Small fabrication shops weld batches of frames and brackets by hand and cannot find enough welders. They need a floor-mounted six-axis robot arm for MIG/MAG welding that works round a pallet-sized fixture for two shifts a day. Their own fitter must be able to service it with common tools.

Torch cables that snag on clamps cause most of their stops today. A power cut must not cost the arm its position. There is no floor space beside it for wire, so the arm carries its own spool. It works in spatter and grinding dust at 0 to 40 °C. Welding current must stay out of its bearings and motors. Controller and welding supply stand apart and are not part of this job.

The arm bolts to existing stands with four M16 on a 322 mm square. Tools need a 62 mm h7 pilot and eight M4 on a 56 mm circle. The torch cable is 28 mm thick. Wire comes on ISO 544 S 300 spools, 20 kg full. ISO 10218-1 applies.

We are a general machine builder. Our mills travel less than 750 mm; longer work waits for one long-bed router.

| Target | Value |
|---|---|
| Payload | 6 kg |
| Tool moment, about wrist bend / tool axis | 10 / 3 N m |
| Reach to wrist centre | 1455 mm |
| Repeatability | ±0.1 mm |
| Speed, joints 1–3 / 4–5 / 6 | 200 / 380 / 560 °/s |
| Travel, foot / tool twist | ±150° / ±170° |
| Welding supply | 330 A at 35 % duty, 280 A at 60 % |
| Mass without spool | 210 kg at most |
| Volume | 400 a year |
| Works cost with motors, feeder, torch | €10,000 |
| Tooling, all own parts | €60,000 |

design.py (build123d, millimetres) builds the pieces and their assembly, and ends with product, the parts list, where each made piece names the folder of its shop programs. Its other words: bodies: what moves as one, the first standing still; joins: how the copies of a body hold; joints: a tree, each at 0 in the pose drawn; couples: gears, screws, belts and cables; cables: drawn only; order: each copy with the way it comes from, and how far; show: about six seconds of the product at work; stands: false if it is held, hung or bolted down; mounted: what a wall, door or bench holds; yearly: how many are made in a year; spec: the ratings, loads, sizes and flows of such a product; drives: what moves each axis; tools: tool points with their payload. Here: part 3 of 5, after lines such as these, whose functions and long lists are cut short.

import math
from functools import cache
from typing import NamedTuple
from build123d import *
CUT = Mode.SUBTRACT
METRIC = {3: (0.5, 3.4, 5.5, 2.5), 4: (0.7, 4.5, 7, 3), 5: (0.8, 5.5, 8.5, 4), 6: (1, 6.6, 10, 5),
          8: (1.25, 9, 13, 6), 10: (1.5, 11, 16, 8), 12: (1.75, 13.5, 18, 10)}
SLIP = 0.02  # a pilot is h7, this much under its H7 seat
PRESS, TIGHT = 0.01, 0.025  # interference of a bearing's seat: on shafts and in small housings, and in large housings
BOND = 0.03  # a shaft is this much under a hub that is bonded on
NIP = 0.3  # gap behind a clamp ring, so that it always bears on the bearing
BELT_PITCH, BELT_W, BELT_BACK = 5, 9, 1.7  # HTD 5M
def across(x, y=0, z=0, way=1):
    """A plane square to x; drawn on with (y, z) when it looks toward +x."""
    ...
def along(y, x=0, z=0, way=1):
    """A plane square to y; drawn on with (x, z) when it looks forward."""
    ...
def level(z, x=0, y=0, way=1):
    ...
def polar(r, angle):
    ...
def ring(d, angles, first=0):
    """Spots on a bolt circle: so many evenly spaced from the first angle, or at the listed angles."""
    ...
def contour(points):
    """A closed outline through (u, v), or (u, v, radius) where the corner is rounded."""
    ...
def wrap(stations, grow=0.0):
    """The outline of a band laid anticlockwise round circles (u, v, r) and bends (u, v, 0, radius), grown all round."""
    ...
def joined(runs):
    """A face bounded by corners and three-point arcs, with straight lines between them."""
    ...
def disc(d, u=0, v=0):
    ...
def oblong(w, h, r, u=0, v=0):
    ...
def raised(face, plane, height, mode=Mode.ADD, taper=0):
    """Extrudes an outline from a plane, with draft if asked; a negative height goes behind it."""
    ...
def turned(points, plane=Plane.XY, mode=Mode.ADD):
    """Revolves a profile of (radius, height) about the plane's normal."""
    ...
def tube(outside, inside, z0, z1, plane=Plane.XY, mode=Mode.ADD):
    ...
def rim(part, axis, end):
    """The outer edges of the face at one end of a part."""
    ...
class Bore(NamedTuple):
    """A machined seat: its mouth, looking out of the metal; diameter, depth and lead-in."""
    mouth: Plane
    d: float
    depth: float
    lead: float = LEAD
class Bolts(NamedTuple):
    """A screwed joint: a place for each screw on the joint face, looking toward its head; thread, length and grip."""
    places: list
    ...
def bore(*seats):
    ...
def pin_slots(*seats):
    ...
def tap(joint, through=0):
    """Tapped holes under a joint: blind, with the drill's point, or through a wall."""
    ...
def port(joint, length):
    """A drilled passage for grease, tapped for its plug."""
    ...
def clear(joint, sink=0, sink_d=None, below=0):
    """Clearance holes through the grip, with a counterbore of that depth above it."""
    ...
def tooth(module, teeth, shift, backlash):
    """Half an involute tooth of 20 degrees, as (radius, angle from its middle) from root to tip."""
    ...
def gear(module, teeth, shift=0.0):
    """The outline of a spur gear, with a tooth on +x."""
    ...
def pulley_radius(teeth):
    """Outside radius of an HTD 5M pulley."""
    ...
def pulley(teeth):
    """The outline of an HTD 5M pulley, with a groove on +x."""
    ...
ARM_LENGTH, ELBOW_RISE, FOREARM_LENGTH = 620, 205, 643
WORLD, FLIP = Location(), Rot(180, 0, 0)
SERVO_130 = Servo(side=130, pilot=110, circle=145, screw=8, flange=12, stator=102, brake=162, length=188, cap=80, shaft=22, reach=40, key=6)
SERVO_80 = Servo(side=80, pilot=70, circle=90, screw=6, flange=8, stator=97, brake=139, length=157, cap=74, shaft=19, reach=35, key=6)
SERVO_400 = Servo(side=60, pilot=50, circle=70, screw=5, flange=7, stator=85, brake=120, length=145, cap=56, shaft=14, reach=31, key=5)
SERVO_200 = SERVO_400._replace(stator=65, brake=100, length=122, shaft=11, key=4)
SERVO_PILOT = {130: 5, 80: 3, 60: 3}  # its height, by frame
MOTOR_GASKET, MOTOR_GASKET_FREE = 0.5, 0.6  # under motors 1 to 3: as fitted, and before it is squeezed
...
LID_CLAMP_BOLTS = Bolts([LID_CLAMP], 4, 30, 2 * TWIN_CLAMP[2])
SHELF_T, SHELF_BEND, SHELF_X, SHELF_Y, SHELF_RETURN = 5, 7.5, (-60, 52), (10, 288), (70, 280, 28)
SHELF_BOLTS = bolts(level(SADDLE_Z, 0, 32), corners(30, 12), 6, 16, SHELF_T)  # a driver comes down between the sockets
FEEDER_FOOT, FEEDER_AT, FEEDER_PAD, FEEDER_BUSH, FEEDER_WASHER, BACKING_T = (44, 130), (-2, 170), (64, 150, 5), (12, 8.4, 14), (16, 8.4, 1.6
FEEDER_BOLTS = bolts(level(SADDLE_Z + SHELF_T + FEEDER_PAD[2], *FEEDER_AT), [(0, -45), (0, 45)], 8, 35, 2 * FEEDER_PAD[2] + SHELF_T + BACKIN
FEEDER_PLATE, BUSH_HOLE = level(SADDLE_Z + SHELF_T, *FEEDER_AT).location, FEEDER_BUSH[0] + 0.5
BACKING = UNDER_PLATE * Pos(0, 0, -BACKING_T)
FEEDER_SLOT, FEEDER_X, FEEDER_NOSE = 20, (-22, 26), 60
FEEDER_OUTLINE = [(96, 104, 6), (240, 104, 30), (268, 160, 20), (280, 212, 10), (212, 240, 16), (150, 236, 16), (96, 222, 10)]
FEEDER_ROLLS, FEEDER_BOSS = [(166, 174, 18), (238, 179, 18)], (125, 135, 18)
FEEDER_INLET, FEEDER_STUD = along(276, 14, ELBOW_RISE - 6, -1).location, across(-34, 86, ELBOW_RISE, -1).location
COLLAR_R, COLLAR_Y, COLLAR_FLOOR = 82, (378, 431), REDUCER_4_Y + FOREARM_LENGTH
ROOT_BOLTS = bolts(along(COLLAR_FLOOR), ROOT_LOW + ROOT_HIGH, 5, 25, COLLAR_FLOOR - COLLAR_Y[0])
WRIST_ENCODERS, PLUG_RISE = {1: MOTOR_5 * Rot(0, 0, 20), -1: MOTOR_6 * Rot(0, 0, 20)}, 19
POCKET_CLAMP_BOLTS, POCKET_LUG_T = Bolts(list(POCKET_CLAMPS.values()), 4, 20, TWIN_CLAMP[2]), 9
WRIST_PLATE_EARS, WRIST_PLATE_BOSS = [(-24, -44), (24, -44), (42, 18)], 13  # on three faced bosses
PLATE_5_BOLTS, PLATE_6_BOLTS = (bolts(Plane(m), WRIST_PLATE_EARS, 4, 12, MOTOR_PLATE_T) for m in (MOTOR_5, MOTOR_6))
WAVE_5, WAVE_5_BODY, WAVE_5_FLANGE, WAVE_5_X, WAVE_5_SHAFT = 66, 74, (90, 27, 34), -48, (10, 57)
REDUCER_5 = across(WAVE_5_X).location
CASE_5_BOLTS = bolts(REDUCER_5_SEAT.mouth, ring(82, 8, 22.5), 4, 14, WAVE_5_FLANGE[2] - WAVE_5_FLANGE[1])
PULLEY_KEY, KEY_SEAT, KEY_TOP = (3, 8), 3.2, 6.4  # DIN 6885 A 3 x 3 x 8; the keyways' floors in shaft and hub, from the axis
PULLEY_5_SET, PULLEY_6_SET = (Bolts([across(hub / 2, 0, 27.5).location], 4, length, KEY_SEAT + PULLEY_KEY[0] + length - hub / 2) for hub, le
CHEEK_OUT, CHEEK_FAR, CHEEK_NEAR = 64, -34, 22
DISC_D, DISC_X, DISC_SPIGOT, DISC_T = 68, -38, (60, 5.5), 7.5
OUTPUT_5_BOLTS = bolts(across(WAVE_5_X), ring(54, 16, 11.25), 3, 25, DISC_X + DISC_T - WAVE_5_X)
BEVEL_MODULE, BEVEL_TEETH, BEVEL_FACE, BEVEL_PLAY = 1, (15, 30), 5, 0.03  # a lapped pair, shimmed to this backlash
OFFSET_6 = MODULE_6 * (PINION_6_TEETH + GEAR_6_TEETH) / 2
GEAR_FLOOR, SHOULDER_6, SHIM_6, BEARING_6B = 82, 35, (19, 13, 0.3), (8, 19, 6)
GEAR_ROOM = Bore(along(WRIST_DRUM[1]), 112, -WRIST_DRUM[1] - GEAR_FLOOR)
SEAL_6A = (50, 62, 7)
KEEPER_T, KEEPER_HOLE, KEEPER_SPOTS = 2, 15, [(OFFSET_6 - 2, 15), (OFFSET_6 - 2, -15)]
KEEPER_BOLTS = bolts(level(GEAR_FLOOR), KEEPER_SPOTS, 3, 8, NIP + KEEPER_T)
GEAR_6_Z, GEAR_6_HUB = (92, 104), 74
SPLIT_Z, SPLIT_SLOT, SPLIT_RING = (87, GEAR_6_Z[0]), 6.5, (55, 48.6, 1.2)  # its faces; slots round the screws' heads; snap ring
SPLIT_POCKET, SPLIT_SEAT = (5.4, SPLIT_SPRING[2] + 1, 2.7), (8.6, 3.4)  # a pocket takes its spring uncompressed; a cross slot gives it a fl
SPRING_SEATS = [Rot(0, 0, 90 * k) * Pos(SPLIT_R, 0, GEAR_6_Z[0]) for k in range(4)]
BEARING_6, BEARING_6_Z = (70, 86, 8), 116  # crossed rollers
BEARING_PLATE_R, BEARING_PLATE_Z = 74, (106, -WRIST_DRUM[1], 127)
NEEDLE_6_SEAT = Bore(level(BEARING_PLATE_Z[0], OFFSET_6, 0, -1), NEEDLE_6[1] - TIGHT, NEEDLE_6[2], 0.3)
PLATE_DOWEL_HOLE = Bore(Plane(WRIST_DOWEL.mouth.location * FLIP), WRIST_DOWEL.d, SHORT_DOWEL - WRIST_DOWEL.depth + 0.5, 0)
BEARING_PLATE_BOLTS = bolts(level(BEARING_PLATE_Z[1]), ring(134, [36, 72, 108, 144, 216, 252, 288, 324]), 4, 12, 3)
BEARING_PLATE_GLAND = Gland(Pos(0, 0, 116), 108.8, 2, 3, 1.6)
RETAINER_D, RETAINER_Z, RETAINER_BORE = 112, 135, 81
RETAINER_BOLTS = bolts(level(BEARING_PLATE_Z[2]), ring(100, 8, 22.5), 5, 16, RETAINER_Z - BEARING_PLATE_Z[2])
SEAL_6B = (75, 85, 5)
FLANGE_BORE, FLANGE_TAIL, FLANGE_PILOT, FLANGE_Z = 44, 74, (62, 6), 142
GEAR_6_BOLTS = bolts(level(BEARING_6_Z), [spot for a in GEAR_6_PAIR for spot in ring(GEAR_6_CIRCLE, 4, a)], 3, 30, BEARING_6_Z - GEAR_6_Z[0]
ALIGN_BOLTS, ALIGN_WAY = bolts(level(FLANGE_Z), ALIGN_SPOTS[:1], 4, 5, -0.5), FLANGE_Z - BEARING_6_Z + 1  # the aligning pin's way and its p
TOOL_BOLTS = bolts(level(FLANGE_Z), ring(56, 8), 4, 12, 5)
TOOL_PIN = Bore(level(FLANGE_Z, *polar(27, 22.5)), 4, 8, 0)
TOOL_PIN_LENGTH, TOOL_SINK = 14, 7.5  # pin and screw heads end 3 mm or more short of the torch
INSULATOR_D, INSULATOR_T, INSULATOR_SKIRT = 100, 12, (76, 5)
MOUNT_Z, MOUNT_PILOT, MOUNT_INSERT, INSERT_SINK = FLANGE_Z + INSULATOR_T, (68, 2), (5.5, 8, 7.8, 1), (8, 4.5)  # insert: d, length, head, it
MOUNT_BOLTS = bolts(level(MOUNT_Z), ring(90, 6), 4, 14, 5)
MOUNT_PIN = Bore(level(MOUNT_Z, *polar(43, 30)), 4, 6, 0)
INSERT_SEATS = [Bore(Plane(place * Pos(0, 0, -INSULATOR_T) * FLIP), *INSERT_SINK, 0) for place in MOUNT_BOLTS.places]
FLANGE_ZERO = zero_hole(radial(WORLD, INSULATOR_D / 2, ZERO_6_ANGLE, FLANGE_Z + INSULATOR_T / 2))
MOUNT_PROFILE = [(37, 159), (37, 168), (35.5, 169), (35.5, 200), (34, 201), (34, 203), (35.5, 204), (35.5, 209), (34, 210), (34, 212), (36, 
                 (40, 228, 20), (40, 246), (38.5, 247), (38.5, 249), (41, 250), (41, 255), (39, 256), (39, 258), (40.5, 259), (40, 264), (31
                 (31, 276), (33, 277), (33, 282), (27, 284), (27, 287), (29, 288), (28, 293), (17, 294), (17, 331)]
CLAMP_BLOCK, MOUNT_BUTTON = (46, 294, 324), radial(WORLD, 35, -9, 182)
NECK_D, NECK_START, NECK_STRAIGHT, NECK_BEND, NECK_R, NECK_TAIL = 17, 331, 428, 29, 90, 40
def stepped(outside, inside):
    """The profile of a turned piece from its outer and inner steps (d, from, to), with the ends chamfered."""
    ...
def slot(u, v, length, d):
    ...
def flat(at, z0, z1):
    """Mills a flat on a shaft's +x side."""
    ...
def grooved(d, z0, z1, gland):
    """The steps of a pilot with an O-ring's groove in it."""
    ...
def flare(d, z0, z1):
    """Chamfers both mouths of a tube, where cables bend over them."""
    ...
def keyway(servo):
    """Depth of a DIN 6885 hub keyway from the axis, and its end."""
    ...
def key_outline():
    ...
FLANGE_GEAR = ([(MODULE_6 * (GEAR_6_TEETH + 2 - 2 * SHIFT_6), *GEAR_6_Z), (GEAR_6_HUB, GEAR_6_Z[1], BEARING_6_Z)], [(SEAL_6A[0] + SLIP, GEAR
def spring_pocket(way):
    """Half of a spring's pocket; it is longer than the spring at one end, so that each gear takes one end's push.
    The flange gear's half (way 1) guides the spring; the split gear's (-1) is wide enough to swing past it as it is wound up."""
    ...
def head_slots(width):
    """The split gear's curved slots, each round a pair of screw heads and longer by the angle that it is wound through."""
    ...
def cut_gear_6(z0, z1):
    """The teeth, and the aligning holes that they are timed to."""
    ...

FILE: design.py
def make_flange_gear():
    """Last stage of axis 6; it clamps the flange bearing's inner ring."""
    with BuildPart() as wheel:
        turned(stepped([(FLANGE_GEAR[0][0][0] + 0.1, *GEAR_6_Z), FLANGE_GEAR[0][1]], FLANGE_GEAR[1]))
        cut_gear_6(*GEAR_6_Z)
        clear(GEAR_6_BOLTS)
        for seat in SPRING_SEATS:
            raised(spring_pocket(1), Plane(seat), SPLIT_POCKET[2], CUT)
    return wheel.part


SPLIT_GEAR = ([(FLANGE_GEAR[0][0][0], *SPLIT_Z)], [(FLANGE_GEAR[1][0][0], *SPLIT_Z)])


def make_split_gear():
    """Turns on the flange's tail as far as the backlash lets it; it is drawn in line with the flange gear and moves with it."""
    with BuildPart() as wheel:
        turned(stepped([(SPLIT_GEAR[0][0][0] + 0.1, *SPLIT_Z)], SPLIT_GEAR[1]))
        cut_gear_6(*SPLIT_Z)
        for outline in head_slots(SPLIT_SLOT):
            raised(outline, level(SPLIT_Z[0]), SPLIT_Z[1] - SPLIT_Z[0], CUT)
        for seat in SPRING_SEATS:
            raised(spring_pocket(-1), Plane(seat), -SPLIT_POCKET[2], CUT)
    return wheel.part


BEARING_6_FRONT, PILOT_Z = BEARING_6_Z + BEARING_6[2], FLANGE_Z - FLANGE_PILOT[1]
SPLIT_GROOVE = (SPLIT_Z[0] - SPLIT_RING[2] - 0.1, SPLIT_Z[0])
FLANGE_STEPS = ([(SEAL_6A[0], FLANGE_TAIL, SPLIT_GROOVE[0]), (SPLIT_RING[1], *SPLIT_GROOVE), (SEAL_6A[0], SPLIT_GROOVE[1], BEARING_6_Z + NIP),
                 (BEARING_6[0] + PRESS, BEARING_6_Z + NIP, BEARING_6_FRONT), (SEAL_6B[0], BEARING_6_FRONT, PILOT_Z),
                 (FLANGE_PILOT[0] - 0.015, PILOT_Z, FLANGE_Z)], [(FLANGE_BORE, FLANGE_TAIL, FLANGE_Z)])


def make_flange():
    with BuildPart() as flange:
        turned(stepped(*FLANGE_STEPS))
        flare(FLANGE_BORE, FLANGE_TAIL, FLANGE_Z)
        tap(TOOL_BOLTS)
        tap(GEAR_6_BOLTS)
        port(ALIGN_BOLTS, ALIGN_WAY)
        bore(TOOL_PIN)
    return flange.part


BEARING_PLATE = ([*grooved(GEAR_ROOM.d - SLIP, *BEARING_PLATE_Z[:2], BEARING_PLATE_GLAND), (2 * BEARING_PLATE_R, *BEARING_PLATE_Z[1:])],
                 [(GEAR_6_HUB + 2, BEARING_PLATE_Z[0], BEARING_6_Z - 0.5), (RETAINER_BORE, BEARING_6_Z - 0.5, BEARING_6_Z), (BEARING_6[1], BEARING_6_Z, BEARING_PLATE_Z[2])])


def make_bearing_plate():
    """Closes the wrist's drum; its two flats pass between the prongs."""
    with BuildPart() as plate:
        turned(stepped(*BEARING_PLATE))
        raised(oblong(2 * CHEEK_OUT, 200, 1), level(BEARING_PLATE_Z[0]), 30, Mode.INTERSECT)
        bore(NEEDLE_6_SEAT)
        pin_slots(PLATE_DOWEL_HOLE)
        clear(BEARING_PLATE_BOLTS, sink=5, sink_d=8)
        tap(RETAINER_BOLTS)
    return plate.part


RETAINING_RING = ([(BEARING_6[1] - 0.1, BEARING_6_FRONT, BEARING_PLATE_Z[2] + NIP), (RETAINER_D, BEARING_PLATE_Z[2] + NIP, RETAINER_Z)],
                  [(RETAINER_BORE - 1, BEARING_6_FRONT, RETAINER_Z - SEAL_6B[2]), (SEAL_6B[1], RETAINER_Z - SEAL_6B[2], RETAINER_Z)])


def make_retaining_ring():
    """Clamps the flange bearing's outer ring; silicone sealant fills the gap under it."""
    with BuildPart() as retainer:
        turned(stepped(*RETAINING_RING))
        clear(RETAINER_BOLTS)
    return retainer.part


DISC = across(DISC_X).location
CLAMP_DISC = [(DISC_SPIGOT[0], 0, DISC_SPIGOT[1]), (DISC_D, DISC_SPIGOT[1], DISC_T)]


def make_clamp_disc():
    """Spreads the load of the screws that hold the wrist on reducer 5."""
    with BuildPart() as washer:
        turned(stepped(CLAMP_DISC, []))
        clear(OUTPUT_5_BOLTS.within(DISC))
    return washer.part


def make_clamp_ring():
    """Spreads the load of the screws that hold the elbow on reducer 3."""
    with BuildPart() as washer:
        raised(disc(CLAMP_RING_D), Plane.XY, CLAMP_RING_T)
        raised(disc(PINION_3_HOLE.d), Plane.XY, CLAMP_RING_T, CUT)
        clear(CARRIER_3_BOLTS.within(CLAMP_RING))
    return washer.part


INSULATOR = ([(INSULATOR_SKIRT[0], FLANGE_Z - INSULATOR_SKIRT[1], FLANGE_Z), (INSULATOR_D, FLANGE_Z, MOUNT_Z), (MOUNT_PILOT[0] - 0.05, MOUNT_Z, MOUNT_Z + MOUNT_PILOT[1])],
             [(FLANGE_PILOT[0] + 0.05, FLANGE_Z - INSULATOR_SKIRT[1], FLANGE_Z), (FLANGE_BORE, FLANGE_Z, MOUNT_Z + MOUNT_PILOT[1])])


def make_insulating_flange():
    """Keeps the welding current out of the robot."""
    with BuildPart() as insulator:
        turned(stepped(*INSULATOR))
        clear(TOOL_BOLTS, sink=INSULATOR_T, sink_d=TOOL_SINK)
        tube(TOOL_PIN.d + 0.1, 0, 0, INSULATOR_T + MOUNT_PILOT[1], TOOL_PIN.mouth, CUT)
        bore(FLANGE_ZERO, MOUNT_PIN, *INSERT_SEATS, *(seat._replace(d=MOUNT_INSERT[0], depth=INSULATOR_T) for seat in INSERT_SEATS))
    return insulator.part


SPINDLE_END, SPOOL_SEAT, LINING_Z = GUARD_T + SPINDLE_LENGTH, GUARD_T + SPINDLE_FOOT[1], GUARD_T + AXLE_FOOT[1]
SPINDLE_HEEL, SPINDLE_NOSE, AXLE_TIP = GUARD_T + SPINDLE_GAP, SPINDLE_END + SPINDLE_THREAD[2], AXLE_END + AXLE_STUD[2]
SPINDLE_STEPS = ([(SPINDLE_FOOT[0], SPINDLE_HEEL, SPOOL_SEAT), (SPINDLE_D, SPOOL_SEAT, SPINDLE_END), (SPINDLE_THREAD[0] - 3, SPINDLE_END, SPINDLE_END + 4), (SPINDLE_THREAD[0], SPINDLE_END + 4, SPINDLE_NOSE)],
                 [(AXLE_FOOT[0] + 2, SPINDLE_HEEL, LINING_Z + BRAKE_LINING[2]), (SPINDLE_BORE, LINING_Z + BRAKE_LINING[2], BRAKE_Z), (BRAKE_ROOM, BRAKE_Z, SPINDLE_NOSE)])
AXLE_STEPS = [(AXLE_FOOT[0], GUARD_T, LINING_Z), (SPINDLE_BORE - AXLE_PLAY, LINING_Z, AXLE_END), (AXLE_STUD[0], AXLE_END, AXLE_TIP)]
AXLE_THREAD = 24  # its length


def make_spindle():
    """The turning hub. Its seat is 1 mm shorter than the narrowest spool, so that the hand nut clamps the spool against its foot."""
    with BuildPart() as spindle:
        turned(stepped(*SPINDLE_STEPS))
    return spindle.part


def make_spool_axle():
    """Carries the spindle; the flat on its stud keys the brake washer."""
    with BuildPart() as axle:
        turned(stepped(AXLE_STEPS, []))
        flat(AXLE_FLAT, AXLE_END, AXLE_TIP)
        tap(SPINDLE_BOLTS, through=AXLE_FOOT[1])
    return axle.part


def make_brake_washer():
    """It can't turn on the axle, so the spool doesn't work the lock nut loose."""
    outside, inside, t = BRAKE_WASHER
    with BuildPart() as washer:
        raised(disc(outside), Plane.XY, t)
        with BuildPart(mode=CUT):
            raised(disc(inside), Plane.XY, t)
            flat(AXLE_FLAT + (inside - AXLE_STUD[0]) / 2, 0, t)
    return washer.part


NUT_OUTLINE = joined([run for k in range(NUT_LOBES) for run in (
    [Vector(*polar(NUT_D / 2, 360 * k / NUT_LOBES + a)) for a in (-7, 0, 7)],
    [Vector(*polar(NUT_D / 2 - NUT_SCALLOP * (a == 0.5), 360 * k / NUT_LOBES + 7 + a * (360 / NUT_LOBES - 14))) for a in (0, 0.5, 1)])])


NUT_STEPS = [(SPINDLE_THREAD[0] + 1, 0, 1.5), (SPINDLE_THREAD[0], 1.5, NUT_RECESS_Z), (NUT_RECESS, NUT_RECESS_Z, NUT_H)]


def make_hand_nut():
    with BuildPart() as nut:
        turned(stepped([(NUT_D + 2, 0, NUT_H)], NUT_STEPS))
        raised(disc(NUT_D + 6) - NUT_OUTLINE, level(NUT_FLANGE), NUT_H, CUT)
        raised(disc(NUT_GROOVE[0]), level(NUT_RECESS_Z), NUT_GROOVE[1], CUT)
    return nut.part


# ---------------------------------------------------------------- Sheet pieces


def guard_profile(t=0):
    """The guard's outside, or at a thickness its inside, as (r, z) from the axis to the rim."""
    return [(0, t), (GUARD_HUB - 0.4 * t, t, 6 - t), (GUARD_HUB + GUARD_BACK - 0.4 * t, GUARD_BACK + t, 4 + t), (GUARD_R[0] - t, GUARD_BACK + t, 10 - t), (GUARD_R[1] - t, GUARD_H)]


def make_spool_guard():
    with BuildPart() as guard:
        turned(guard_profile() + guard_profile(GUARD_T)[:0:-1] + [(0, GUARD_T)])
        with BuildPart(mode=CUT) as gap:
            raised(contour([polar(r, a) for a, radii in zip(GUARD_OPEN, ((100, 400), (400, 100))) for r in radii]), level(GUARD_LIP), GUARD_H)
            fillet([e for e in rim(gap.part, Axis.Z, 0) if abs(e.length - 300) < 0.1], GUARD_CORNER)
        clear(SPINDLE_BOLTS)
    return guard.part


def folded(t, start, end, depth, radius=None):
    """The section of a sheet that runs from start to end and then turns down, as a rule through a radius of one thickness."""
    way, radius = math.copysign(1, end - start), radius or t
    return contour([(start, 0), (start, t), (end, t, radius + t), (end, t - depth), (end - way * t, t - depth), (end - way * t, 0, radius)])


STAND_BREAK = 0.4


@cache
def stand_blank():
    with BuildPart() as stand:
        raised(contour(STAND_OUTLINE), Plane.XY, STAND_T)
        clear(STAND_BOLTS.within(across(PAD_X).location))
        clear(SPINDLE_BOLTS.within(SPOOL.inverse() * across(PAD_X).location), sink=STAND_T)
    return stand.part


def make_spool_stand():
    """Its cut edges are broken, since a hand works here at every change of spool."""
    with BuildPart() as stand:
        add(stand_blank())
        chamfer([e for end in (0, -1) for e in rim(stand.part, Axis.Z, end)], STAND_BREAK)
    return stand.part


def make_feeder_shelf():
    with BuildPart() as shelf:
        (x0, x1), (y0, y1) = SHELF_X, SHELF_Y
        raised(contour([(x0 + 14, y0, 3), (x1, y0, 3), (x1, y1, 2), (x0 + 14, y1, 3)]), Plane.XY, SHELF_T)
        raised(folded(SHELF_T, x0 + 20, x0, SHELF_RETURN[2], SHELF_BEND), along(SHELF_RETURN[1]), SHELF_RETURN[1] - SHELF_RETURN[0])
        clear(SHELF_BOLTS.within(Pos(0, 0, SADDLE_Z)))
        # slots, so that the feeder can take up the torch cable's slack
        for place in FEEDER_BOLTS.places:
            raised(Rot(0, 0, 90) * slot(0, 0, FEEDER_SLOT, BUSH_HOLE), level(0, place.position.X, place.position.Y), SHELF_T, CUT)
    return shelf.part


def make_feeder_insulator():
    """On each side of the earthed shelf; it stands 10 mm proud of the live foot or backing plate all round."""
    with BuildPart() as plate:
        raised(oblong(*FEEDER_PAD[:2], 8), Plane.XY, FEEDER_PAD[2])
        for place in FEEDER_BOLTS.within(FEEDER_PLATE).places:
            tube(BUSH_HOLE, 0, 0, FEEDER_PAD[2], Plane(place), CUT)
    return plate.part


def make_backing_plate():
    """Spreads the feeder's screws over the lower insulator."""
    with BuildPart() as plate:
        raised(oblong(*FEEDER_FOOT, 6), Plane.XY, BACKING_T)
        clear(FEEDER_BOLTS.within(BACKING))
    return plate.part


def stop_outline(head, stock=0):
    """Foot, neck and head of the stop, with stock on the foot's sole and ends."""
    (length, height), (chin, top) = STOP_1_FOOT, STOP_1_HEAD
    side = [(length / 2 + stock, -stock), (length / 2 + stock, height), (STOP_1_NECK / 2, height, 5), (STOP_1_NECK / 2, chin - 4, 3), (head / 2, chin + 2), (head / 2, top)]
    return contour(side + [(-u, *rest) for u, *rest in side[::-1]])


STOP_1_BLANK = 36  # the head's width before its flanks are milled


def make_stop_block():
    """Its flanks stand square to the turret's lug, and carry the buffers."""
    with BuildPart() as block:
        raised(stop_outline(STOP_1_BLANK), Plane.XY, STOP_1_T)
        seats = STOP_1_BOLTS.within(STOP_1)
        for place in seats.places:
            raised(oblong(40, 40, 1), Plane(place), 10, CUT)
        tap(seats)
        clear(STOP_FOOT_BOLTS.within(STOP_1))
    return block.part


def make_bearing_keeper():
    """Clamps the outer rings of the pinion shaft against their shim."""
    with BuildPart() as keeper:
        raised(wrap([(*KEEPER_SPOTS[1], 4.5), (OFFSET_6, 0, BEARING_6B[1] / 2), (*KEEPER_SPOTS[0], 4.5), (OFFSET_6 - 1, 0, BEARING_6B[1] / 2)]), Plane.XY, KEEPER_T)
        raised(disc(KEEPER_HOLE, OFFSET_6), Plane.XY, KEEPER_T, CUT)
        clear(KEEPER_BOLTS.offset(-GEAR_FLOOR))
    return keeper.part


def make_conduit_bracket():
    """Holds the conduit's lower end on the turret."""
    with BuildPart() as bracket:
        raised(folded(ANCHOR_T, *ANCHOR_FOOT, ANCHOR_HEIGHT), along(-ANCHOR_W / 2, z=ANCHOR_T, way=-1), ANCHOR_W)
        clear(ANCHOR_BOLTS.within(ANCHOR_PAD.location))
        tube(FITTING_HOLE, 0, -ANCHOR_T, 0, across(ANCHOR_FOOT[1], 0, ANCHOR_RISE, -1), CUT)
    return bracket.part


def make_harness_bracket():
    """The harness is tied to it ahead of its loop, so that the twist doesn't reach the sockets."""
    with BuildPart() as bracket:
        raised(folded(TIE_T, *TIE_FOOT, TIE_HEIGHT), along(-TIE_W / 2, z=TIE_T, way=-1), TIE_W)
        tube(TIE_EYE, 0, 0, TIE_T, across(TIE_FOOT[1], 0, TIE_EYE_Z), CUT)
        clear(TIE_BOLTS.within(TIE_PAD.location))
    return bracket.part


PLATE_CUTOUTS = [*(oblong(length, SOCKET_W, 2, *spot) for spot, length, _ in (POWER, SIGNAL)), disc(WELD_SOCKET[0] + 0.4, *WELD_AT), disc(GAS_UNION[0] + 0.4, *GAS_AT),
                 oblong(*DOOR_WINDOW, *DOOR_AT)]
PLATE_TAPS = [SOCKET_BOLTS, EARTH_BOLTS, POST_BOLTS, DOOR_BOLTS]


def make_connector_plate():
    """On the back of the base."""
    with BuildPart() as plate:
        raised(oblong(*PLATE_SIZE, 8), Plane.XY, PLATE_T)
        for cutout in PLATE_CUTOUTS:
            raised(cutout, Plane.XY, PLATE_T, CUT)
        clear(PLATE_BOLTS.within(PLATE))
        for joint in PLATE_TAPS:
            tap(joint, through=PLATE_T)
    return plate.part


GASKET_FREE = 1.2  # before the plate squeezes it


def make_plate_gasket():
    """Under the connector plate."""
    with BuildPart() as gasket:
        raised(oblong(PLATE_SIZE[0] - 4, PLATE_SIZE[1] - 2, 8), Plane.XY, GASKET_FREE)
        raised(oblong(*WINDOW, 12), Plane.XY, GASKET_FREE, CUT)
        clear(PLATE_BOLTS.within(PLATE * Pos(0, 0, PLATE_T)), below=1)
    return gasket.part


def make_battery_door():
    """Over the encoders' cells."""
    with BuildPart() as door:
        raised(oblong(*DOOR_SIZE), Plane.XY, DOOR_T)
        clear(DOOR_BOLTS.within(DOOR))
    return door.part

def make_door_gasket():
    """Under the battery door."""
    with BuildPart() as gasket:
        raised(oblong(*DOOR_SIZE), Plane.XY, GASKET_FREE)
        raised(oblong(*DOOR_WINDOW), Plane.XY, GASKET_FREE, CUT)
        clear(DOOR_BOLTS.within(DOOR * Pos(0, 0, DOOR_T)), below=1)
    return gasket.part


def motor_gasket(s):
    with BuildPart() as gasket:
        raised(oblong(s.side + 3, s.side + 3, s.side / 8), Plane.XY, MOTOR_GASKET_FREE)
        raised(disc(s.pilot + 0.6), Plane.XY, MOTOR_GASKET_FREE, CUT)
        for spot in ring(s.circle, 4, 45):
            raised(disc(METRIC[s.screw][1], *spot), Plane.XY, MOTOR_GASKET_FREE, CUT)
    return gasket.part


def make_large_gasket():
    return motor_gasket(SERVO_130)


def make_motor_3_gasket():
    return motor_gasket(SERVO_80)


def make_battery_board():
    """Keeps the six encoders counting while the cabinet is off."""
    with BuildPart() as board:
        raised(oblong(*BOARD_SIZE, BOARD_CORNER), Plane.XY, BOARD_T)
        for spot in BOARD_HOLES:
            raised(disc(3.2, *spot), Plane.XY, BOARD_T, CUT)
        # pegs of the two cell holders
        for row in CELL_ROWS:
            for way in (1, -1):
                raised(disc(2.65, way * 23.25, row - way * 6), Plane.XY, BOARD_T, CUT)
    return board.part


LID_TAPS = [joint.within(LID) for joint in (HUB_BOLTS, HATCH_BOLTS, LID_CLAMP_BOLTS)]


def make_elbow_lid():
    with BuildPart() as lid:
        raised(wrap(ELBOW_SECTION), Plane.XY, LID_T)
        # the hatch's window, through which motor 4 passes with its plate and pulley
        with BuildPart(mode=CUT):
            raised(wrap(ELBOW_SECTION, -ELBOW_WALL), Plane.XY, LID_T)
            raised(wrap(HATCH_SIDE), Plane.XY, LID_T, Mode.INTERSECT)
            raised(disc(2 * HATCH_EAR, *HATCH_SPOTS[-1]), Plane.XY, LID_T, CUT)
        raised(disc(HUB_NECK + 0.3, 0, ELBOW_RISE), Plane.XY, LID_T, CUT)
        raised(disc(GROMMET[0], *LID_WAY), Plane.XY, LID_T, CUT)
        for (x, z, _), (d, *_) in zip(WRIST_SOCKETS, WRIST_SOCKET_SIZES):
            raised(disc(d + 0.4, x, z), Plane.XY, LID_T, CUT)
        clear(LID_BOLTS.within(LID))
        for joint in LID_TAPS:
            tap(joint, through=LID_T)
    return lid.part


def make_belt_hatch():
    """Over motor 4, its belt and the three screws of its plate."""
    with BuildPart() as hatch:
        raised(wrap(ELBOW_SECTION), Plane.XY, HATCH_T)
        raised(wrap(HATCH_SIDE, HATCH_LAP), Plane.XY, HATCH_T, Mode.INTERSECT)
        clear(HATCH_BOLTS.within(HATCH))
    return hatch.part


def make_side_lid():
    """Takes the conduit into the elbow."""
    with BuildPart() as lid:
        raised(oblong(*WING_LID, 10), Plane.XY, WING_LID_T)
        raised(disc(FITTING_HOLE, *WING_FITTING), Plane.XY, WING_LID_T, CUT)
        clear(WING_BOLTS.within(WING_PAD.location))
    return lid.part


PLATE_4_OUTLINE = wrap([(-24, -24, 7), (*PLATE_4_EARS[2], 9), (*PLATE_4_EARS[1], 9), (*PLATE_4_EARS[0], 8), (-24, 24, 7)])
WRIST_PLATE_OUTLINE = wrap([(-25, -44, 7.5), (25, -44, 7.5), (43, 18, 7.5), (25, 25, 5.5), (-25, 25, 5.5)])


def motor_plate(outline, ears, m):
    """Carries a 60 mm servo; its slots set the belt's tension."""
    with BuildPart() as plate:
        raised(outline, Plane.XY, MOTOR_PLATE_T)
        raised(disc(SERVO_400.pilot + 0.3), Plane.XY, MOTOR_PLATE_T, CUT)
        for spot in ears:
            raised(slot(*spot, MOTOR_PLATE_SLOT, METRIC[m][1]), Plane.XY, MOTOR_PLATE_T, CUT)
        tap(SMALL_MOTOR_BOLTS, through=MOTOR_PLATE_T)
    return plate.part


def make_motor_4_plate():
    return motor_plate(PLATE_4_OUTLINE, PLATE_4_EARS, PLATE_4_BOLTS.m)


def make_wrist_motor_plate():
    return motor_plate(WRIST_PLATE_OUTLINE, WRIST_PLATE_EARS, PLATE_5_BOLTS.m)


# ---------------------------------------------------------------- Bought units and standard parts

PLAY = 0.05  # between the moving and the fixed part of a unit


def hexagon(flats):
    return contour(ring(flats / math.cos(math.pi / 6), 6))


@cache
def make_screw(standard, m, length):
    """ISO 4762 cap screw, ISO 7380 button head or ISO 4026 set screw."""
    _, _, head, key = METRIC[m]
    shank = [(0, -length), (0.4 * m, -length), (m / 2, 0.1 * m - length), (m / 2, 0)]
    with BuildPart() as screw:
        if standard == "ISO4762":
            turned([*shank, (head / 2, 0), (head / 2, 0.9 * m), (head / 2 - 0.1 * m, m), (0, m)])
            raised(hexagon(key), level(m), -0.55 * m, CUT)
        elif standard == "ISO7380":
            turned([*shank, (0.9 * m, 0), (0.9 * m, 0.1 * m), (0.7 * m, 0.4 * m), (0.4 * m, 0.55 * m), (0, 0.55 * m)])
            raised(hexagon(0.6 * m), level(0.55 * m), -0.35 * m, CUT)
        else:
            turned([*shank, (0, 0)])
            raised(hexagon(m / 2), Plane.XY, -0.45 * m, CUT)
    return screw.part


@cache
def make_ring(outside, inside, width):
    """A washer or collar."""
    with BuildPart() as part:
        tube(outside, inside, 0, width)
    return part.part


def race(seat, parting, width):
    """One ring of a bearing, chamfered on its seat."""
    r, edge = seat / 2, math.copysign(0.3, parting - seat)
    with BuildPart() as part:
        turned([(parting / 2, 0), (r + edge, 0), (r, abs(edge)), (r, width - abs(edge)), (r + edge, width), (parting / 2, width)])
    return part.part


def make_inner_ring(bore_d, outside, width):
    return race(bore_d, bore_d + 0.32 * (outside - bore_d), width)


def make_outer_ring(bore_d, outside, width):
    return race(outside, bore_d + 0.32 * (outside - bore_d) + 0.3, width)


def make_oil_seal(shaft, outside, width):
    with BuildPart() as seal:
        r, big = shaft / 2, outside / 2
        turned([(r + 1, 0), (big, 0), (big, width), (big - 1.5, width), (big - 1.5, 1.5), (r + 2, 1.5), (r + 2, width - 1), (r, width - 2)])
    return seal.part


def make_sealing_cap(d, width):
    with BuildPart() as cap:
        turned([(0, width), (d / 2, width), (d / 2, 0.5), (d / 2 - 0.5, 0), (d / 2 - 2, 0), (d / 2 - 2, width - 2), (0, width - 2)])
    return cap.part


O_RING, O_GROOVE = 3, (2.5, 4)  # cord; depth and width of its groove


def make_o_ring(seat):
    with BuildPart() as cord:
        Torus(seat / 2 - O_GROOVE[0] + O_RING / 2, O_RING / 2)
    return cord.part


def make_gland_ring(gland):
    with BuildPart() as cord:
        Torus((gland.d + gland.cord) / 2, gland.cord / 2)
    return cord.part


def make_dowel(d, length):
    """ISO 2338 pin, m6."""
    with BuildPart() as pin:
        turned([(0, 0), (0.4 * d, 0), (d / 2, 0.1 * d), (d / 2, length - 0.1 * d), (0.4 * d, length), (0, length)])
    return pin.part


def make_cable_tie():
    """Round the harness, through the bracket's eye and under its end."""
    (width, t), back = TIE_BAND, HARNESS_R + TIE_T
    loop = [(0, 0, HARNESS_R), (back - 0.02, 0.02 - HARNESS_R, 0.02), (back - 0.02, HARNESS_R - 0.02, 0.02)]
    with BuildPart() as tie:
        raised(wrap(loop, t), level(-width / 2), width)
        raised(wrap(loop), level(-width / 2), width, CUT)
    return tie.part


def make_sleeve_tie(d):
    """Closes a fabric sleeve, and sinks half into it."""
    width, t = SLEEVE_TIE
    with BuildPart() as tie:
        tube(d + t, d - t, -width / 2, width / 2)
        raised(oblong(7, width + 3, 1), across(d / 2), 5)
    return tie.part


def make_jumper_tie():
    """Drawn tight round the earth jumper and the welding lead."""
    (width, t), loop = SLEEVE_TIE, [(0, 0, EARTH_D / 2), (-JUMPER_OFF, 0, WELD_LEAD_D / 2)]
    with BuildPart() as tie:
        raised(wrap(loop, t - 0.3) - wrap(loop, -0.3), level(-width / 2), width)
        raised(oblong(5, width + 3, 1), across(EARTH_D / 2), 5)
    return tie.part


def make_key():
    with BuildPart() as key:
        raised(key_outline(), Plane.XY, PULLEY_KEY[0])
    return key.part


def make_spring(sizes, fitted):
    """Compression spring with ground ends, as fitted."""
    wire, outside, _, coils = sizes
    with BuildPart() as spring:
        with BuildLine():
            coil = Helix(fitted / coils, fitted, (outside - wire) / 2)
        with BuildSketch(Plane(coil @ 0, z_dir=coil % 0)):
            Circle(wire / 2)
        sweep(is_frenet=True)
        split(bisect_by=Plane.XY)
        split(bisect_by=level(fitted), keep=Keep.BOTTOM)
    return spring.part


def make_snap_ring():
    with BuildPart() as snap:
        tube(*SPLIT_RING[:2], -SPLIT_RING[2], 0)
        raised(oblong(20, 5, 0.1, SPLIT_RING[1] / 2), Plane.XY, -SPLIT_RING[2], CUT)
    return snap.part


def o_groove(seat, z):
    tube(seat + 2, seat - 2 * O_GROOVE[0], z - O_GROOVE[1] / 2, z + O_GROOVE[1] / 2, mode=CUT)


def servo_section(s):
    """Square, with its corners relieved for the flange screws."""
    half, relief = s.side / 2, s.circle / 2 * math.sqrt(0.5) - METRIC[s.screw][2] / 2 - 1
    corner = [(half, relief, 1.5), (relief, relief, 3), (relief, half, 1.5)]
    return contour([(*tuple(Vector(u, v).rotate(Axis.Z, 90 * k))[:2], r) for k in range(4) for u, v, r in corner])


def make_stator(s):
    """Flange, pilot and wound stator of a servo; the shaft leaves toward +z."""
    with BuildPart() as stator:
        raised(oblong(s.side, s.side, s.side / 9), Plane.XY, -s.flange)
        raised(servo_section(s), level(-s.flange), s.flange - s.stator)
        tube(s.pilot - SLIP, 0, 0, SERVO_PILOT[s.side])
        for spot in ring(s.circle, 4, 45):
            raised(disc(METRIC[s.screw][1], *spot), Plane.XY, -s.flange, CUT)
        tube(s.shaft + 3 + 2 * PLAY, 0, -s.stator, SERVO_PILOT[s.side], mode=CUT)
        tube(s.side / 2 + 1, 0, 8 - s.stator - PLAY, PLAY - s.flange - 6, mode=CUT)
        if s.side > 100:
            # rating plate, and the elbow plug of the power and brake leads
            raised(oblong(44, 66, 3), along(-s.side / 2, z=-s.stator / 2 - 4), 1)
            tube(30, 0, 0, 42, along(s.side / 2, z=24 - s.stator, way=-1))
            tube(32, 0, -s.stator - 24, 30 - s.stator, level(0, 0, s.side / 2 + 26))
    return stator.part


def make_brake(s):
    """Spring-applied 24 V brake behind the stator."""
    with BuildPart() as brake:
        if s.side > 100:
            turned([(0, -s.stator), (60, -s.stator), (60, -s.stator - 14), (56, -s.stator - 14), (56, 16 - s.brake), (49, 16 - s.brake), (49, -s.brake), (0, -s.brake)])
            raised(contour([polar(60 - 3.5 * (k % 4 > 1), 360 * k / 160) for k in range(160)]), level(-s.stator - 18), -22)
        else:
            raised(servo_section(s), level(-s.stator), s.stator - s.brake)
        if s.side == 80:
            raised(oblong(24, 34, 3), level(-s.stator - 20, 0, s.side / 2 + 17), 24)
        tube(s.shaft + 2 * PLAY, 0, -s.brake, -s.stator, mode=CUT)
        tube(0.6 * s.side + 1, 0, -s.stator - 20 - PLAY, PLAY - s.stator - 14, mode=CUT)
    return brake.part


def make_screw_head(m):
    """The bright head of one of a servo's own screws; its shank is left out."""
    with BuildPart() as head:
        add(make_screw("ISO4762", m, m))
        split(bisect_by=Plane.XY)
    return head.part


def encoder_plug(s, way=1):
    """Where the encoder's lead leaves its plug; on the 60 frame, way -1 gives the plug of the power and brake lead beside it."""
    if s is SERVO_200:
        return along(2, -way * TWIN_SPAN / 2, -s.length - PLUG_RISE).location
    turn = Rot(0, 0, 20 * way if s is SERVO_400 else 0)
    return turn * along(s.cap / 2 + (22 if s.side > 100 else 8), z=12 - s.length, way=-1).location


def make_encoder(s):
    """17 bit multi-turn absolute encoder under its cap, with its plug."""
    with BuildPart() as encoder:
        turned([(0, -s.brake), (s.cap / 2, -s.brake), (s.cap / 2, -s.length, 2), (0, -s.length)])
        for way in (1, -1) if s.side == 60 else (1,):
            tube(16 if s.side > 100 else 11 if s.side == 80 else 14, 0, -24 if s.side > 100 else -11, 0, Plane(encoder_plug(s, way)))
            if s is SERVO_200:
                raised(oblong(15, 14, 2, -way * TWIN_SPAN / 2, 16), level(1 - s.length), -PLUG_RISE - 9)
        if s.side > 100:
            # the plug's square seat and its coupling ring
            raised(oblong(24, 21, 3), Plane(encoder_plug(s)).offset(-15), -10)
            tube(20, 0, -12, -5, Plane(encoder_plug(s)))
        tube(s.cap - 8, 0, 4 - s.length, -s.brake - 3, mode=CUT)
        tube(s.shaft + 2 * PLAY, 0, -s.brake - 3, -s.brake, mode=CUT)
        if s.side > 60:
            # the seam of the end cover, and its screws
            tube(s.cap - 10, s.cap - 12, -s.length, 1 - s.length, mode=CUT)
            for spot in ring(s.cap - 20, 4, 45):
                raised(disc(5, *spot), level(-s.length), -1.2)
    return encoder.part


def make_rotor(s, end_screw=None):
    """Shaft with its key, magnets, brake disc and code disc."""
    with BuildPart() as rotor:
        tube(s.shaft - 0.01, 0, -s.brake - 8, s.reach)
        tube(s.shaft + 3, 0, 1 - s.stator, 3)
        tube(s.side / 2, 0, 8 - s.stator, -s.flange - 6)
        tube(0.6 * s.side, 0, -s.stator - 20, -s.stator - 14)
        tube(s.cap - 20, 0, -s.brake - 8, -s.brake - 6)
        top, end = keyway(s)
        raised(oblong(s.key, s.key - 0.02, 0.2, top - 0.2 - s.key / 2), level(12), end - 13)
        if end_screw:
            tap(end_screw)
    return rotor.part


def make_cycloid_case(rv):
    """Pin ring with its flange."""
    joint = CASE_2_BOLTS.within(CASE_2) if rv is RV_80 else CASE_3_BOLTS.within(CASE_3)
    bore_r, body = rv.carrier / 2 + PLAY, (rv.body - SLIP) / 2
    with BuildPart() as case:
        turned([(bore_r, -rv.length), (body - 1, -rv.length), (body, 1 - rv.length), (body, -rv.back), (rv.flange / 2, -rv.back), (rv.flange / 2, -rv.front), (body - 2, -rv.front),
                (body - 2, -rv.nose), (rv.seal / 2, -rv.nose), (rv.seal / 2, -rv.nose - RV_SEAL), (bore_r, -rv.nose - RV_SEAL),
                (bore_r, -RV_RING[0]), (bore_r - 9, -RV_RING[0]), (bore_r - 9, -RV_RING[1]), (bore_r, -RV_RING[1])])
        o_groove(rv.body, -rv.back - 6)
        clear(joint)
    return case.part


def eccentric(rv):
    return rv.carrier - 20 - 2 * rv.crank


def make_cycloid_carrier(rv):
    """Carrier on its pair of angular-contact main bearings, with pockets for two cranks."""
    r = (rv.carrier - SLIP) / 2
    with BuildPart() as carrier:
        turned([(0, 0), (r - 0.5, 0), (r, -0.5), (r, PLAY - RV_RING[0]), (r - 10, PLAY - RV_RING[0]), (r - 10, -PLAY - RV_RING[1]), (r, -PLAY - RV_RING[1]), (r, 2 - rv.length), (0, 2 - rv.length)])
        tube(rv.module * (rv.sun + 2) + 3, 0, -26, 0, mode=CUT)
        for x in (rv.crank, -rv.crank):
            axis = level(0, x)
            tube(rv.module * (RV_STAGE * rv.sun + 2) + 2, 0, -RV_PLANET[1] - 2, 0, axis, CUT)
            tube(16 + 2 * PLAY, 0, 4 - rv.length, 0, axis, CUT)
            tube(eccentric(rv) + 1, 0, 2 - RV_RING[1] - PLAY, PLAY - RV_RING[0] - 2, axis, CUT)
        frame, joint, dowels = (REDUCER_2, CARRIER_2_BOLTS, CARRIER_2_DOWELS) if rv is RV_80 else (REDUCER_3, CARRIER_3_BOLTS, CARRIER_3_DOWELS)
        tap(joint.within(frame))
        bore(*(hole._replace(mouth=Plane(frame.inverse() * hole.mouth.location * FLIP), depth=DOWEL_LENGTH / 2) for hole in dowels))
    return carrier.part


def make_cycloid_crank(rv):
    """Planet gear on its crank, with the room that its eccentrics sweep."""
    with BuildPart() as crank:
        raised(gear(rv.module, RV_STAGE * rv.sun), level(-RV_PLANET[1]), RV_PLANET[1] - RV_PLANET[0])
        tube(16, 0, 5 - rv.length, -RV_PLANET[1])
        tube(eccentric(rv), 0, 2 - RV_RING[1], -RV_RING[0] - 2)
    return crank.part


def cranks(rv):
    return [Pos(way * rv.crank, 0) * Rot(0, 0, 180 / (RV_STAGE * rv.sun)) for way in (1, -1)]


HUB_1 = 80  # the input hub in reducer 1


def make_reducer_1_case():
    """Hollow cycloidal reducer: the case turns with the turret."""
    (z0, z1, z2, z3), body, inner = RV_100_Z, (RV_100[0] - SLIP) / 2, CARRIER_1 / 2 + PLAY
    with BuildPart() as case:
        turned([(inner, z0), (body, z0), (body, z1), (RV_100[1] / 2, z1), (RV_100[1] / 2, z2), (body, z2), (body, z3 - 1), (body - 1, z3), (HUB_1 / 2 + PLAY, z3),
                (HUB_1 / 2 + PLAY, z3 - 5), (inner, z3 - 5), (inner, z2), (inner - 9, z2), (inner - 9, z1 + 6), (inner, z1 + 6)])
        o_groove(RV_100[0], z2 + 8)
        clear(CASE_1_BOLTS)
    return case.part


def make_reducer_1_carrier():
    (_, z1, z2, z3), r, hub = RV_100_Z, (CARRIER_1 - SLIP) / 2, HUB_1 / 2 + PLAY
    with BuildPart() as carrier:
        turned([(TUBE_1[0] / 2 + 0.2, BASE_SEAT_Z), (r - 1, BASE_SEAT_Z), (r, BASE_SEAT_Z + 1), (r, z1 + 6 - PLAY), (r - 10, z1 + 6 - PLAY), (r - 10, z2 + PLAY), (r, z2 + PLAY), (r, z3 - 6),
                (hub + 4, z3 - 6), (hub + 4, z3 - 14 - PLAY), (hub, z3 - 14 - PLAY), (hub, z1 + 9), (TUBE_1[0] / 2 + 0.2, z1 + 9)])
        tap(CARRIER_1_BOLTS)
    return carrier.part


def make_reducer_1_input():
    z1, z3 = RV_100_Z[1], RV_100_Z[3]
    with BuildPart() as hub:
        tube(HUB_1, 0, z1 + 10, z3 + 1)
        tube(HUB_1 + 7, 0, z3 - 14, z3 - 5 - PLAY)
        tube(GEAR_1_RECESS[0] - 4, 0, z3 + 1, GEAR_1_Z)
        tube(GEAR_1_BORE - SLIP, 0, GEAR_1_Z, GEAR_1_Z + 6)
        tube(TUBE_1[0] + 4, 0, z1, GEAR_1_Z + 7, mode=CUT)
        tap(GEAR_1_BOLTS, through=10)
    return hub.part


WAVE_4_SPLINE, WAVE_4_RACE = (50.2, 51), (58, 62)  # radii of the flexible spline, and of the crossed rollers


def make_reducer_4_case():
    """Hollow strain wave unit of size 40: circular spline with its flange."""
    with BuildPart() as case:
        (d, z0, z1), spline, (r, rib) = WAVE_4_FLANGE, WAVE_4_SPLINE[1] + 0.2, (r - PLAY for r in WAVE_4_RACE)
        turned([(spline, -19), (r, -19), (r, -24), (rib, -24), (rib, -34), (r, -34), (r, -z0), ((d - SLIP) / 2, -z0), ((d - SLIP) / 2, -z1),
                (WAVE_4_INPUT[0] / 2 + PLAY, -z1), (WAVE_4_INPUT[0] / 2 + PLAY, -z0), (spline, -z0)])
        clear(CASE_4_BOLTS.within(REDUCER_4))
    return case.part


def make_reducer_4_output():
    """Outer ring of the crossed-roller bearing, with the flexible spline."""
    with BuildPart() as output:
        r, hub, (race, rib), (inside, outside) = (WAVE_4 - SLIP) / 2, WAVE_4_INPUT[0] / 2 + PLAY, WAVE_4_RACE, WAVE_4_SPLINE
        turned([(hub, 0), (r - 0.5, 0), (r, -0.5), (r, -42), (race, -42), (race, -34 - PLAY), (rib, -34 - PLAY), (rib, PLAY - 24), (race, PLAY - 24), (race, -18),
                (outside, -18), (outside, -47), (inside, -47), (inside, -18), (hub, -18)])
        tap(ROOT_BOLTS.within(along(COLLAR_FLOOR).location))
    return output.part


SHAFT_4_BOLTS = SLEEVE_BOLTS.within(SLEEVE.inverse() * REDUCER_4)


def make_reducer_4_input():
    """Hollow shaft on its own two bearings, with the wave generator and its 75 x 100 bearing."""
    with BuildPart() as shaft:
        tube(WAVE_4_INPUT[0] - SLIP, 0, -WAVE_4_INPUT[2], -2)
        tube(2 * (WAVE_4_SPLINE[0] - PLAY), 0, PLAY - WAVE_4_FLANGE[1], -33)
        tube(WAVE_4_INPUT[1], 0, -WAVE_4_INPUT[2], 0, mode=CUT)
        tap(SHAFT_4_BOLTS)
    return shaft.part


def make_reducer_5_case():
    """Strain wave unit of size 20: circular spline and bearing housing."""
    with BuildPart() as case:
        (d, z0, z1), r, body, hub = WAVE_5_FLANGE, WAVE_5 / 2 + PLAY, (WAVE_5_BODY - SLIP) / 2, WAVE_5_SHAFT[0] / 2 + PLAY
        turned([(r, -12), (body - 0.5, -12), (body, -12.5), (body, -z0), (d / 2, -z0), (d / 2, -z1), (hub, -z1), (hub, -31), (25.2, -31), (25.2, -21), (r, -21), (r, -18 - PLAY), (r + 1.5, -18 - PLAY), (r + 1.5, PLAY - 15), (r, PLAY - 15)])
        clear(CASE_5_BOLTS.within(REDUCER_5))
    return case.part


def make_reducer_5_output():
    with BuildPart() as output:
        r, hub = (WAVE_5 - SLIP) / 2, WAVE_5_SHAFT[0] / 2 + PLAY
        turned([(0, 0), (r - 0.5, 0), (r, -0.5), (r, -15), (r + 1.5, -15), (r + 1.5, -18), (r, -18), (r, -20), (25, -20), (25, -30), (24.2, -30), (24.2, -20), (hub, -20), (hub, -14), (0, -14)])
        tap(OUTPUT_5_BOLTS.within(REDUCER_5))
    return output.part


def make_reducer_5_input():
    with BuildPart() as shaft:
        d, length = WAVE_5_SHAFT
        tube(d - 0.01, 0, -length, -14 - PLAY)
        tube(48.3, 0, PLAY - 31, -23)
        raised(key_outline(), across(KEY_SEAT, 0, PULLEY_KEY[1] / 2 + 1 - length), PULLEY_KEY[0])
    return shaft.part


def motor_pulley_set(servo):
    return Bolts([along(servo.shaft / 2 + 6, z=PULLEY_5_SET.places[0].position.Z, way=-1).location], 4, 6, 0)


def make_motor_pulley(teeth, servo):
    """Flanged HTD 5M pulley with a keyway and a set screw."""
    with BuildPart() as wheel:
        raised(pulley(teeth), level(BELT_Z[0]), BELT_Z[1] - BELT_Z[0])
        for z in (BELT_Z[0] - 1, BELT_Z[1]):
            tube(2 * pulley_radius(teeth) + 6, 0, z, z + 1)
        tube(servo.shaft + 12, 0, BELT_Z[1], servo.reach)
        tube(servo.shaft, 0, 0, servo.reach, mode=CUT)
        raised(oblong(keyway(servo)[0], servo.key, 0.1, keyway(servo)[0] / 2), Plane.XY, servo.reach, CUT)
        tap(motor_pulley_set(servo), through=8)
    return wheel.part


def make_belt(pulleys, span):
    """The back of a toothed belt, from the motor's pulley along +x; its teeth are left out."""
    wheels = [(0, 0, pulley_radius(pulleys[0])), (span, 0, pulley_radius(pulleys[1]))]
    with BuildPart() as belt:
        raised(wrap(wheels, BELT_BACK), level(BELT_Z[0] + 1), BELT_W)
        raised(wrap(wheels, 0.01), level(BELT_Z[0]), BELT_W + 2, CUT)
    return belt.part


def make_bevel_gear(teeth, mate, bore_d, hub, set_screw):
    """Straight bevel gear about z, the apex of its cone at the origin; hub is its steps (d, to)."""
    r, h = BEVEL_MODULE * teeth / 2, BEVEL_MODULE * mate / 2
    cone, toe = math.atan2(r, h), 1 - BEVEL_FACE / math.hypot(r, h)
    out = Vector(math.cos(cone), 0, -math.sin(cone))
    back = Plane(Vector(r, 0, h) - out * (r / math.cos(cone)), x_dir=out, z_dir=(r, 0, h))
    side = tooth(BEVEL_MODULE, teeth / math.cos(cone), 0, BEVEL_PLAY / 2)
    side = [(side[0][0] - 0.4, side[0][1]), *side[1:]]
    heel = [back.from_local_coords(polar(radius, way * a)) for way in (-1, 1) for radius, a in side[::-way]]
    one = Solid.make_loft([Wire.make_polygon([p * k for p in heel]) for k in (toe + 0.002, 0.998)], ruled=True)
    root = Vector(r, 0, h) - out * 1.25 * BEVEL_MODULE
    steps = [(d / 2, z) for (d, end), start in zip(hub, [root.Z + 0.4] + [z for _, z in hub]) for z in (start, end)]
    with BuildPart() as wheel:
        turned([(bore_d / 2, root.Z * toe), (root.X * toe, root.Z * toe), (root.X, root.Z), (root.X - 0.3, root.Z + 0.4), *steps, (bore_d / 2, hub[-1][1])])
        add([Rot(0, 0, 360 * k / teeth) * one for k in range(teeth)])
        tap(set_screw, through=hub[0][0] / 2 - 1)
    return wheel.part


def make_bulkhead(thread, pitch, body, length, bore_d):
    """A fitting that stands on a wall, its thread through it."""
    with BuildPart() as fitting:
        turned([(bore_d / 2, -12), (thread / 2, -12), (thread / 2, 0), (body / 2, 0), (body / 2, length, 2), (bore_d / 2, length)])
        if thread == FITTING[0]:
            tube(CONDUIT_D + 0.4, 0, 8, length, mode=CUT)
    return fitting.part


def make_wrist_socket(sizes):
    """Panel socket with its angled plug."""
    (d, reach, height), (_, _, body, length, _) = PLUG_OUTLET, sizes
    with BuildPart() as socket:
        add(make_bulkhead(*sizes))
        tube(body - 5, 0, length - 2, length)
        tube(d, 0, 0, reach, across(0, z=height))
    return socket.part


def make_lead_clamp():
    """Its screw draws the slit shut on both leads."""
    (length, width, height), section = TWIN_CLAMP, along(TWIN_CLAMP[1] / 2, z=TWIN_CLAMP[2] / 2)
    with BuildPart() as clamp:
        raised(oblong(length, height, 2), section, width)
        for way, d in zip((1, -1), WRIST_LEAD_D):
            raised(disc(d, way * TWIN_SPAN / 2), section, width, CUT)
        raised(oblong(length, 0.6, 0.1, (length - TWIN_SPAN) / 2), section, width, CUT)
        tube(METRIC[POCKET_CLAMP_BOLTS.m][1], 0, 0, height, mode=CUT)
    return clamp.part


def make_brake_nut():
    with BuildPart() as nut:
        raised(hexagon(BRAKE_NUT[0]), Plane.XY, BRAKE_NUT[1])
        tube(BRAKE_NUT[0] - 1, 0, *BRAKE_NUT[1:])
        tube(AXLE_STUD[0], 0, 0, BRAKE_NUT[2], mode=CUT)
    return nut.part


def make_nut_cap():
    """Closes the hand nut over the brake."""
    r, t, barb = NUT_RECESS / 2, NUT_H - NUT_RECESS_Z, NUT_GROOVE[1] - 0.1
    with BuildPart() as cap:
        turned([(0, t - 2), (r - 6.5, t - 2), (r - 5.5, t - 1), (r - 1.2, t - 1), (r - 1.2, 0), (r - 0.3, 0), (r + CAP_BARB, barb), (r, barb),
                (r, t), (r - 6, t), (r - 7, t - 1), (0, t - 1)])
    return cap.part


def make_mount_insert():
    """Headed steel insert; the screw draws its head against the laminate."""
    d, length, head, t = MOUNT_INSERT
    with BuildPart() as insert:
        tube(d - BOND, MOUNT_BOLTS.m, 0, length)
        tube(head, MOUNT_BOLTS.m, 0, t)
    return insert.part


def make_lock_nut(thread):
    with BuildPart() as nut:
        raised(hexagon(thread + 6), Plane.XY, -6)
        tube(thread, 0, -6, 0, mode=CUT)
    return nut.part


def make_earth_lug():
    """Toothed ring terminal of the earth wire."""
    with BuildPart() as lug:
        raised(wrap([(0, 0, 6), (-14, 0, 3)]), Plane.XY, EARTH_LUG_T)
        tube(6, 0, 0, 10, across(-10, 0, 3.2, -1))
        tube(6.4, 0, 0, EARTH_LUG_T, mode=CUT)
    return lug.part


def make_socket(spot, length, span):
    """Heavy-duty bulkhead housing with its insert and the pegs for its plug's two levers."""
    with BuildPart() as socket:
        raised(oblong(span + 10, SOCKET_W + 8, 4), Plane.XY, -SOCKET_BOLTS.grip)
        raised(oblong(length + 6, SOCKET_W + 7, 5), Plane.XY, -29)
        raised(oblong(length - 1, SOCKET_W - 1, 2), Plane.XY, 12)
        for way in (1, -1):
            tube(7, 0, -28, 28, along(0, way * (length / 2 - 12), -18))
        raised(oblong(length - 4, SOCKET_W - 1, 2), level(-29), 14, CUT)
        clear(SOCKET_BOLTS.within(Pos(*spot)))
    return socket.part


def make_board_post():
    with BuildPart() as post:
        raised(hexagon(5.5), Plane.XY, BOARD_POST)
        tube(3, 0, -PLATE_T, 0)
        tube(3, 0, BOARD_POST - POST_THREAD, BOARD_POST, mode=CUT)
    return post.part


def make_buffer():
    with BuildPart() as buffer:
        turned([(0, -BUFFER_STUD[1]), (BUFFER_STUD[0] / 2, -BUFFER_STUD[1]), (BUFFER_STUD[0] / 2, 0), (BUFFER[0] / 2, 0), (BUFFER[0] / 2 - 1, BUFFER[1], 2), (0, BUFFER[1])])
    return buffer.part

def make_grommet(hole, inside, wall):
    """Rubber grommet, or with no inside a blanking plug."""
    with BuildPart() as grommet:
        r = hole / 2
        turned([(inside / 2, 1.5), (r + 2, 1.5), (r + 2, 0), (r, 0), (r, -wall), (r + 0.8, -wall), (r, -wall - 2), (inside / 2, -wall - 2)])
    return grommet.part


def make_conduit_clamp():
    with BuildPart() as clamp:
        (w, length, h), r = CLAMP_SIZE, CONDUIT_D / 2 + 0.2
        raised(contour([(-w / 2, 0), (-r, 0), (-r, 2 * r + 1, r - 0.1), (r, 2 * r + 1, r - 0.1), (r, 0), (w / 2, 0), (w / 2, h, 3), (-w / 2, h, 3)]), along(length / 2), length)
        raised(disc(WELD_LEAD_D + 6, *CLAMP_CLIP), along(length / 2), length)
        raised(wrap([(*CLAMP_CLIP, WELD_LEAD_D / 2 + 0.2), (CLAMP_CLIP[0], CLAMP_CLIP[1] + 12, 4)]), along(length / 2), length, CUT)
        clear(CLAMP_BOLTS._replace(places=CLAMP_BOLTS.places[:2]).within(CLAMPS[0]), sink=h)
    return clamp.part


def make_feeder_body():
    """Die-cast feed plate with its foot, torch connector and the stud for the welding lead."""
    with BuildPart() as body:
        raised(contour(FEEDER_OUTLINE), across(FEEDER_X[0]), FEEDER_X[1] - FEEDER_X[0])
        raised(oblong(*FEEDER_FOOT, 6), Plane(FEEDER_PLATE).offset(FEEDER_PAD[2]), 15)
        turned([(0, 0), (20, 0), (20, 14), (25, 14), (25, 38), (0, 38)], along(FEEDER_NOSE, z=ELBOW_RISE, way=-1))
        tube(18, 0, -14, 0, Plane(FEEDER_STUD))
        tube(18, 0, -16, 4, Plane(FEEDER_INLET))
        # pressure arm, its pivot, and the rims round the rolls and the front boss
        raised(wrap([(150, 218, 11), (246, 214, 8)]), across(FEEDER_X[1]), 12)
        for y, z, r in [(150, 218, 5), (196, 222, 7), (222, 212, 5), (200, 176, 4), (205, 130, 5), (*FEEDER_BOSS[:2], 5), (108, 166, 4), (180, 118, 4), (236, 136, 4)]:
            raised(disc(2 * r, y, z), across(FEEDER_X[1]), 16 if z > 200 else 4)
        for y, z, r in (*FEEDER_ROLLS, FEEDER_BOSS):
            tube(2 * r + 12, 2 * r + 4, 0, 5, across(FEEDER_X[1], y, z))
        tap(FEEDER_BOLTS)
    return body.part


def make_wire_inlet():
    with BuildPart() as inlet:
        raised(hexagon(14), level(4), 8)
        turned([(0, 12), (5, 12), (5, 30), (6.5, 31), (6.5, 40, 2), (0, 40)])
        tube(3, 0, 4, 40, mode=CUT)
    return inlet.part


def make_feeder_roll():
    with BuildPart() as roll:
        turned([(0, 0), (18, 0), (18, 8), (15, 8), (15, 20, 2), (7, 20), (7, 17), (0, 17)])
    return roll.part


def make_feeder_handle():
    with BuildPart() as handle:
        turned([(0, 0), (5, 0), (5, 10), (12, 12), (12, 48, 3), (0, 48)])
    return handle.part


def make_feeder_motor():
    with BuildPart() as motor:
        turned([(0, 0), (46, 0), (46, 22, 3), (36, 22), (36, 88, 5), (0, 88)])
    return motor.part


def make_collision_mount():
    """Spring-loaded mount with its crash switch, and the clamp for the torch's neck."""
    foot, (side, z0, z1) = MOUNT_Z, CLAMP_BLOCK
    with BuildPart() as mount:
        raised(oblong(side, side, 9), level(z0), z1 - z0)
        chamfer(rim(mount.part, Axis.Z, -1), 3)
        tube(6, 0, z0, z1, mode=CUT)
        turned([(FLANGE_BORE / 2, foot), (INSULATOR_D / 2, foot), (INSULATOR_D / 2, foot + MOUNT_BOLTS.grip), *MOUNT_PROFILE, (3, NECK_START), (3, foot + 30), (FLANGE_BORE / 2, foot + 30)])
        tube(16, 9, 0, 2, across(side / 2, 0, (z0 + z1) / 2))
        # the head of the screw that locks the torch cable
        turned([(0, 0), (4, 0), (4, 3, 1), (0, 3)], MOUNT_BUTTON)
        raised(hexagon(3), MOUNT_BUTTON.offset(3), -2, CUT)
        bore(Bore(level(foot, way=-1), MOUNT_PILOT[0], MOUNT_PILOT[1] + 0.5, 0.3))
        tube(MOUNT_PIN.d + SLIP, 0, 0, MOUNT_BOLTS.grip, MOUNT_PIN.mouth, CUT)
        clear(MOUNT_BOLTS)
    return mount.part


NECK_END = level(NECK_STRAIGHT, 0, -NECK_R).location * Rot(NECK_BEND, 0, 0) * Pos(0, NECK_R, NECK_TAIL)
NECK_COLLAR = 15
